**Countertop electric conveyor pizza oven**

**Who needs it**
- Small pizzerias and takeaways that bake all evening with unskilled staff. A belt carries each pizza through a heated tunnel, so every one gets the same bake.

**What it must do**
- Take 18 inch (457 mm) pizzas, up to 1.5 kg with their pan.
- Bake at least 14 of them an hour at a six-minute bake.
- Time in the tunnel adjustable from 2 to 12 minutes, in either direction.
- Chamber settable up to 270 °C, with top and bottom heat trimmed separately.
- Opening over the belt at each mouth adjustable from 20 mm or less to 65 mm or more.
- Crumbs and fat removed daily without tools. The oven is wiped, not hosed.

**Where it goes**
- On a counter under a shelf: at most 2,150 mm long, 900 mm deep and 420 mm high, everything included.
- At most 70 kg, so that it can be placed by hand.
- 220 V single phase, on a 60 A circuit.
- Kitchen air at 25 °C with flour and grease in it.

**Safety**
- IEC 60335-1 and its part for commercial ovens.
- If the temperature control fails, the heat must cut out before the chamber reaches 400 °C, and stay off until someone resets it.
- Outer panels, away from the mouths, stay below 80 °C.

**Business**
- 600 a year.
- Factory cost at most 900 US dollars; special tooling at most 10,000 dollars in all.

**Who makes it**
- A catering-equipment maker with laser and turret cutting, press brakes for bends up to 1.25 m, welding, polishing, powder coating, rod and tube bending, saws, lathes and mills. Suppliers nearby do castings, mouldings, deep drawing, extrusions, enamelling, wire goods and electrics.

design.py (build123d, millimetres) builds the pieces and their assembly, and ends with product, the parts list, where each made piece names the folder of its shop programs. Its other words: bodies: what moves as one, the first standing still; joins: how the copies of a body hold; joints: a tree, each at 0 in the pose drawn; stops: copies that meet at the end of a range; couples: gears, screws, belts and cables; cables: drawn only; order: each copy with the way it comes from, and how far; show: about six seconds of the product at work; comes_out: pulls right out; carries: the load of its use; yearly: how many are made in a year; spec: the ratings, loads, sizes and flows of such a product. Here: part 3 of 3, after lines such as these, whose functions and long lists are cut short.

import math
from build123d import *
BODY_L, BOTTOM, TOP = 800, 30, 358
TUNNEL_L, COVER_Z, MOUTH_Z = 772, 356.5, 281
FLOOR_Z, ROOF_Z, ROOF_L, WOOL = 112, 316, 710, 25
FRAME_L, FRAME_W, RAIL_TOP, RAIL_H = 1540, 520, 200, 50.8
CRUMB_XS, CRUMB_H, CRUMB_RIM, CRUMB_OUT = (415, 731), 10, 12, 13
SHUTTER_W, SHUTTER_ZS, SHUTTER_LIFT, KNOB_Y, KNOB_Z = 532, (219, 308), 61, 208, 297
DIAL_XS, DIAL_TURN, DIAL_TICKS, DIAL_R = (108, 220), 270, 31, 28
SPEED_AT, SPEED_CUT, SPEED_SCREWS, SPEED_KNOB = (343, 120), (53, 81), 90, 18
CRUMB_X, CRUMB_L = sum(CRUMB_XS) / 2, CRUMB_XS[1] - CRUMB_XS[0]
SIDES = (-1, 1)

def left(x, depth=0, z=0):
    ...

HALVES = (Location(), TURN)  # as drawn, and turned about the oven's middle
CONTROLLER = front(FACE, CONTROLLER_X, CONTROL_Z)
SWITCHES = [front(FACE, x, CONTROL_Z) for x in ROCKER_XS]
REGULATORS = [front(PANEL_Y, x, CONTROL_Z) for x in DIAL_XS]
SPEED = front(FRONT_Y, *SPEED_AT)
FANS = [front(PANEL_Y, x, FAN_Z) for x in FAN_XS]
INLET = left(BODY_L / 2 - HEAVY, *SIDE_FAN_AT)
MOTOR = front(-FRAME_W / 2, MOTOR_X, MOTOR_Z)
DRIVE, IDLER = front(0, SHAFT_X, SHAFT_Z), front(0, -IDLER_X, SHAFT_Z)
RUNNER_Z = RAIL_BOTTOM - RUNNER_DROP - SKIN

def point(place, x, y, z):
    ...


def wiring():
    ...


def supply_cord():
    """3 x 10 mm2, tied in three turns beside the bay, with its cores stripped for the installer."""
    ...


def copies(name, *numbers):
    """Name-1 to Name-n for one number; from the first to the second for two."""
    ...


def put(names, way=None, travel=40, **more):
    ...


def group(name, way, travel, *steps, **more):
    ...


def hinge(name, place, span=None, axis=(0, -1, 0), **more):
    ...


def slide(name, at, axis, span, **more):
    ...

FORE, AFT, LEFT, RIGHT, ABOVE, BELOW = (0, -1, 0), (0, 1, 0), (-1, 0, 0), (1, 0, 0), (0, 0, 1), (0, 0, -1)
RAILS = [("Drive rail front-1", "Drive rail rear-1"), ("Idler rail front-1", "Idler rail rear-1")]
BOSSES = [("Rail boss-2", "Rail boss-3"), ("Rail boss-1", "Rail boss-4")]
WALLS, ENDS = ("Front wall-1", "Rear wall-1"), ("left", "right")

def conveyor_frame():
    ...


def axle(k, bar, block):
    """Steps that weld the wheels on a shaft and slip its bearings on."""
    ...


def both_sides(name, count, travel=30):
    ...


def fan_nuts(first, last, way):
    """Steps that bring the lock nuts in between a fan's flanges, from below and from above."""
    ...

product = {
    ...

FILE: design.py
    "joins": [
        # spot welds in the body, TIG in the conveyor frame, tacks on the wheels, stud welds for the earths
        *[[part, wall, "weld"] for part in ("Roof liner-1", "Floor-1", "Wool pan-1") for wall in WALLS],
        ["Bay hood-1", "Front wall-1", "weld"], ["Tray stop-1", "Floor-1", "weld"],
        *[[shield, "Heater panel-1", "weld"] for shield in copies("Terminal shield", 2)],
        *[[nut, "Top cover-1", "weld"] for nut in copies("Weld nut", 4)],
        *[[f"Foot plate-{n + 1}", WALLS[n // 2], "weld"] for n in range(4)],
        *[[stud, sheet, "weld"] for stud, sheet in zip(copies("Earth stud", 3), ("Front wall-1", "Front wall-1", "Front panel-1"))],
        *[[part, side, "weld"] for k in (0, 1) for side in RAILS[k]
          for part in (f"Cross tube-{k + 1}", f"Runner-{2 * k + 2}", "Runner-5", *copies("Cross rod", 2 * k + 1, 2 * k + 2))],
        *[[*halves, "weld"] for halves in (*zip(*RAILS), copies("Support loop", 2))],
        *[[guide, side, "weld"] for guide, side in zip(copies("Take-up guide", 2), RAILS[1])],
        *[[f"Runner-{2 * k + 1}", f"Cross tube-{k + 1}", "weld"] for k in (0, 1)],
        *[["Return strip-1", part, "weld"] for part in (*copies("Cross tube", 2), "Runner-2", "Runner-4", "Runner-5")],
        *[[part, rod, "weld"] for part in (*copies("Support loop", 2), "Support rod-1") for rod in copies("Cross rod", 4)],
        *[[f"Belt wheel-{n + 1}", "Idler shaft-1" if n > 3 else "Drive shaft-1", "weld"] for n in range(8)],
        *[[BOSSES[k][side], RAILS[k][side], "weld"] for k in (0, 1) for side in (0, 1)],
        *[[f"Clinch nut-{n + 1}", "Bay hood-1" if n > 3 else "Front wall-1", "press"] for n in range(10)],
        *[[nut, "Front wall-1", "press"] for nut in copies("Unit nut", 16)],
        *[[f"Rivet nut-{n + 1}", WALLS[n // 2], "crimp"] for n in range(4)],  # set blind: a collar, left undrawn, swells behind the sheet
        *[[f"Heater nut-{n + 1}", "Heater panel-1" if n > 3 else "Insulating panel-1", "crimp"] for n in range(16)],  # set blind likewise
        *[[f"Bush-{n + 1}", block, "press"] for n, block in enumerate(copies("Bearing block", 2) + copies("Take-up block", 2))],  # sold 0.04 over size, drawn at 16
        ["Motor set screw-1", "Motor sprocket-1", "glue"], ["Shaft set screw-1", "Shaft sprocket-1", "glue"],  # thread locker
        ["Mica sheet-1", "Rear cover-1", "glue"],  # with 300 C silicone
        *[[f"Grommet-{n + 1}", WALLS[n // 2], "snap"] for n in range(3)], ["Apron grommet-1", "Floor-1", "snap"],
        *[[f"Heat knob-{n}", f"Regulator spindle-{n}", "press"] for n in (1, 2)],  # pushed on by hand: a spring in the knob grips the flat
        ["Power switch-1", "Front panel-1", "snap"], ["Direction switch-1", "Front panel-1", "snap"],
        ["Overlay-1", "Front panel-1", "glue"], ["Rating label-1", "Front panel-1", "glue"], ["Warning label-1", "Bay hood-1", "glue"],
        ["Floor wool-1", "Wool pan-1", "rests"],
    ],

    "joints": [
        # the belt's take-up (8 out, 3 in) and the motor's slots (4 each way) are set with a tool, and stand here as set
        hinge("motor", MOTOR), hinge("drive", DRIVE), hinge("idler", IDLER),
        hinge("left fan", FANS[0]), hinge("right fan", FANS[1]), hinge("inlet fan", INLET, axis=RIGHT),
        hinge("temperature", CONTROLLER * Pos(0, -10), (0, DIAL_TURN), AFT), hinge("speed", SPEED * Pos(0, SPEED_KNOB), (0, DIAL_TURN), AFT),
        *[hinge(name, place, (-DIAL_TURN / 2, DIAL_TURN / 2), AFT) for name, place in zip(("top heat", "bottom heat"), REGULATORS)],
        hinge("power", SWITCHES[0] * Pos(0, 0, 1), (0, 16), LEFT), hinge("direction", SWITCHES[1] * Pos(0, 0, 1), (-8, 8), LEFT),
        *[{"name": f"clamp {n + 1}", "type": "screw", "on": "frame", "moves": f"clamp {n + 1}", "pitch": 1, "range": (0, 12 * 360), "comes_out": True, "axis": (LEFT, RIGHT)[n // 2],
           "at": point(HALVES[n // 2] * left(TUNNEL_L / 2, SIDES[n % 2] * KNOB_Y, KNOB_Z), 0, 0, 0)} for n in range(4)],
        *[slide(f"{end} shutter", (s * TUNNEL_L / 2, 0, KNOB_Z), ABOVE, (0, SHUTTER_LIFT), holds_by=[f"Star knob-{2 + s}", f"Shutter-{(3 + s) // 2}"],
                after={f"clamp {2 + s}": 180, f"clamp {3 + s}": 180}) for s, end in zip(SIDES, ENDS)],
        *[slide(f"{end} end tray", (s * FRAME_L / 2, 0, RAIL_TOP), ABOVE, (0, 60), loose=True) for s, end in zip(SIDES, ENDS)],
        *[slide(f"{end} crumb tray", (s * CRUMB_X, 0, RUNNER_Z), FORE, (-out, FRAME_W + 10), comes_out=True) for s, end, out in zip(SIDES, ENDS, (0, CRUMB_OUT))],
        slide("tunnel tray", (0, 0, FLOOR_Z), LEFT, (0, BODY_L), comes_out=True),
    ],
    "stops": [
        *[{"joint": f"{end} shutter", "at": at, "between": [f"Shutter-{n + 1}", f"Star knob-{2 * n + 1}"]} for n, end in enumerate(ENDS) for at in (0, SHUTTER_LIFT)],
        {"joint": "left crumb tray", "at": 0, "between": ["Crumb tray-2", "Idler rail rear-1"]},
        {"joint": "right crumb tray", "at": -CRUMB_OUT, "between": ["Crumb tray-1", "Drive rail rear-1"]},
        {"joint": "tunnel tray", "at": 0, "between": ["Tunnel tray-1", "Tray stop-1"]},
    ],
    "couples": [
        {"follows": "drive", "drive": "motor", "between": ["Shaft sprocket-1", "Motor sprocket-1"], "belt": "Chain-1"},
        *[{"follows": "idler", "drive": "drive", "between": [f"Belt wheel-{n + 4}", f"Belt wheel-{n}"], "belt": "Wire belt-1"} for n in range(1, 5)],
    ],
    "cables": supply_cord() + wiring(),
    "order": [
        put("Front wall-1"), put(copies("Clinch nut", 4), AFT, 10), put(copies("Unit nut", 16), BELOW, 10), put(copies("Foot plate", 2) + copies("Earth stud", 2), ABOVE),
        put("Roof liner-1", AFT), *group("back", AFT, 40, put("Rear wall-1"), put(copies("Foot plate", 3, 4), ABOVE)),
        put("Floor-1", BELOW, 120), put("Tray stop-1", RIGHT), *group("lagging", BELOW, 120, put("Wool pan-1"), put("Floor wool-1", ABOVE)),
        *group("hood", FORE, 200, put("Bay hood-1"), put(copies("Clinch nut", 5, 10), AFT, 10)),
        put(copies("Rivet nut", 4), BELOW), put(copies("Mouth wool", 2), ABOVE, 90), put("Roof wool-1", ABOVE, 60),
        *group("top", ABOVE, 100, put("Top cover-1"), put(copies("Weld nut", 2), RIGHT), put(copies("Weld nut", 3, 4), LEFT)),
        *group("conveyor", RIGHT, 1200, *conveyor_frame()), put("Rail washer-1", RIGHT), put(["Rail screw-1", "Shoulder screw-3"], AFT, 70),
        *[put(f"Shoulder screw-{n + 1}", path=[(0, -35, 0), (-40 * s, 0, 0), (0, -150, 0)]) for n, s in enumerate(SIDES)],
        *group("drive shaft", ABOVE, 80, *axle(0, "Drive shaft-1", "Bearing block")),
        *group("idler shaft", None, 0, *axle(1, "Idler shaft-1", "Take-up block"), path=[(35, 0, 0), (0, 0, 80)]),
        put(copies("Take-up nut", 2), ABOVE), put(copies("Take-up screw", 2), LEFT, 60),
        put("Drive plate-1", AFT, 70), put(["Bearing screw-1", "Bearing screw-3"], FORE), put(["Bearing screw-2", "Bearing screw-4", *copies("Plate screw", 2)], AFT),
        put("Wire belt-1", in_place="threaded"),
        *both_sides("Side wool", 1, 200), put("Insulating panel-1", FORE, 200),
        *group("heater panel", AFT, 200, put("Heater panel-1"), put(copies("Terminal shield", 2), AFT), put(copies("Heater nut", 5, 16), AFT)),
        *both_sides("Insulation screw", 6), put(copies("Heater nut", 4), FORE),
        *[put([f"Heater-{n}", f"Heater insulator-{n}", f"Heater terminal-{n}"], AFT, 760) for n in range(1, 13)],
        put(["Thermocouple-1", "Limiter bulb-1", "Fan thermostat-1"], FORE, 340), put(copies("Heater screw", 4), FORE), put(copies("Heater screw", 5, 16), AFT),
        *both_sides("Bus bar", 4), *both_sides("Terminal nut", 12),
        put("Apron grommet-1", RIGHT, 10), put(["Gear motor-1", "Motor shaft-1"], path=[(0, -40, 0), (0, 0, -130)]), put(copies("Motor screw", 4), FORE, 160),
        put(copies("Motor washer", 4), AFT), put(copies("Motor nut", 4), AFT),
        put("Motor sprocket-1", AFT, 20), put("Shaft sprocket-1", AFT), put(["Motor set screw-1", "Shaft set screw-1"], ABOVE, 10), put("Chain-1", in_place="threaded"),
        put("Chain guard-1", AFT, 60), put(copies("Guard screw", 3), FORE, 12),
        put("Motor cover-1", FORE, 200), put(copies("Motor cover screw", 2), FORE), put("Motor cover screw-3", RIGHT),
        put(copies("Grommet", 2), FORE, 10), put("Grommet-3", AFT, 10), put("Base-1", BELOW), put(copies("Base screw", 6), BELOW, 15),
        *[step for n in range(1, 5) for step in group(f"foot {n}", BELOW, 60, put(f"Foot-{n}"), put(f"Foot nut-{n}", ABOVE))],
        put(["Terminal block-1", "Terminal strip-1", "Fuse block-1", "Main contactor-1", "Limiter-1", "Capacitor-1"], path=[(0, 0, 30), (0, -150, 0)]),
        *[put([f"Heat sink-{n}", f"Solid state relay-{n}"], path=[(0, 0, 30), (0, -150, 0)]) for n in (1, 2)],
        put(copies("Unit screw", 16), path=[(0, 0, 30), (0, -150, 0)]),
        put("Cable gland-1", LEFT), *[put(name, path=[(50, 0, 0), (0, -150, 0)]) for name in ("Gland nut-1", "Bonding stud-1")],
        *[put(nut, LEFT) for nut in copies("Bonding nut", 3)],
        *[put(names, path=[(0, 0, 30), (0, -100, 0)]) for names in (["Earth lug-1", "Harness lug-1"], copies("Earth nut", 2))],
        put(["Inlet fan-1", "Inlet rotor-1"], RIGHT), put("Inlet guard-1", LEFT), put(copies("Fan screw", 9, 12), LEFT), *fan_nuts(9, 12, RIGHT),
        *group("panel", FORE, 110, put("Front panel-1"), *[put(name, AFT) for name in ("Earth stud-3", "Harness lug-2", "Earth nut-3")], put(["Overlay-1", "Rating label-1"], FORE),
               *[put([f"Fan-{n}", f"Fan rotor-{n}"], AFT) for n in (1, 2)], put(copies("Fan guard", 2), FORE), put(copies("Fan screw", 8), FORE), *fan_nuts(1, 8, AFT),
               put(["Controller-1", "Controller face-1", "Controller display-1", "Controller dial-1"], FORE, 100), put("Controller clamp-1", AFT, 100),
               put(["Power switch-1", "Power rocker-1"], FORE), put(["Direction switch-1", "Direction rocker-1"], FORE),
               *[put([f"Heat regulator-{n}", f"Regulator spindle-{n}"], AFT) for n in (1, 2)], put(copies("Regulator nut", 2), FORE),
               *[put([f"Heat knob-{n}", f"Knob cap-{n}"], FORE) for n in (1, 2)],
               put(["Speed controller-1", "Speed knob-1"], FORE, 110), put(copies("Speed screw", 2), FORE), put(copies("Speed nut", 2), AFT, 110)),
        put(copies("Panel screw", 10), FORE), put("Warning label-1", LEFT),
        *group("cover", AFT, 70, put("Rear cover-1"), put("Mica sheet-1", FORE, 60)), put(copies("Cover screw", 6), AFT),
        put(copies("Shutter", 2), ABOVE, 150), put(copies("Star knob", 2), LEFT), put(copies("Star knob", 3, 4), RIGHT),
        put("Tunnel tray-1", LEFT, 800), put(copies("Crumb tray", 2), FORE, 540), put(copies("End tray", 2), ABOVE, 60),
    ],
    "show": [
        {"move": {f"clamp {n}": 180 for n in range(1, 5)}, "seconds": 0.5}, {"move": {f"{end} shutter": 45 for end in ENDS}, "seconds": 0.8},
        {"move": {f"clamp {n}": 0 for n in range(1, 5)}, "seconds": 0.5},
        {"move": {"power": 16, "temperature": 240, "top heat": 90, "bottom heat": 60, "speed": 150, "direction": 8}, "seconds": 1}, {"light": True, "seconds": 0.4},
        {"move": {"motor": -1440, "left fan": -3600, "right fan": -3600, "inlet fan": -3600}, "seconds": 3.5, "steady": True},
    ],
    "carries": [{"on": ["Support loop-1", "Support loop-2", "Support rod-1"], "newtons": 60}, {"on": ["End tray-1"], "newtons": 30}],
    # the heaters give the watts; fans, motor and coils add about 100
    "spec": {"size": [1920, 790, 360], "grams": 60200, "volts": 220, "watts": 10200, "hot": {heater: 740 for heater in copies("Heater", 12)}},
}
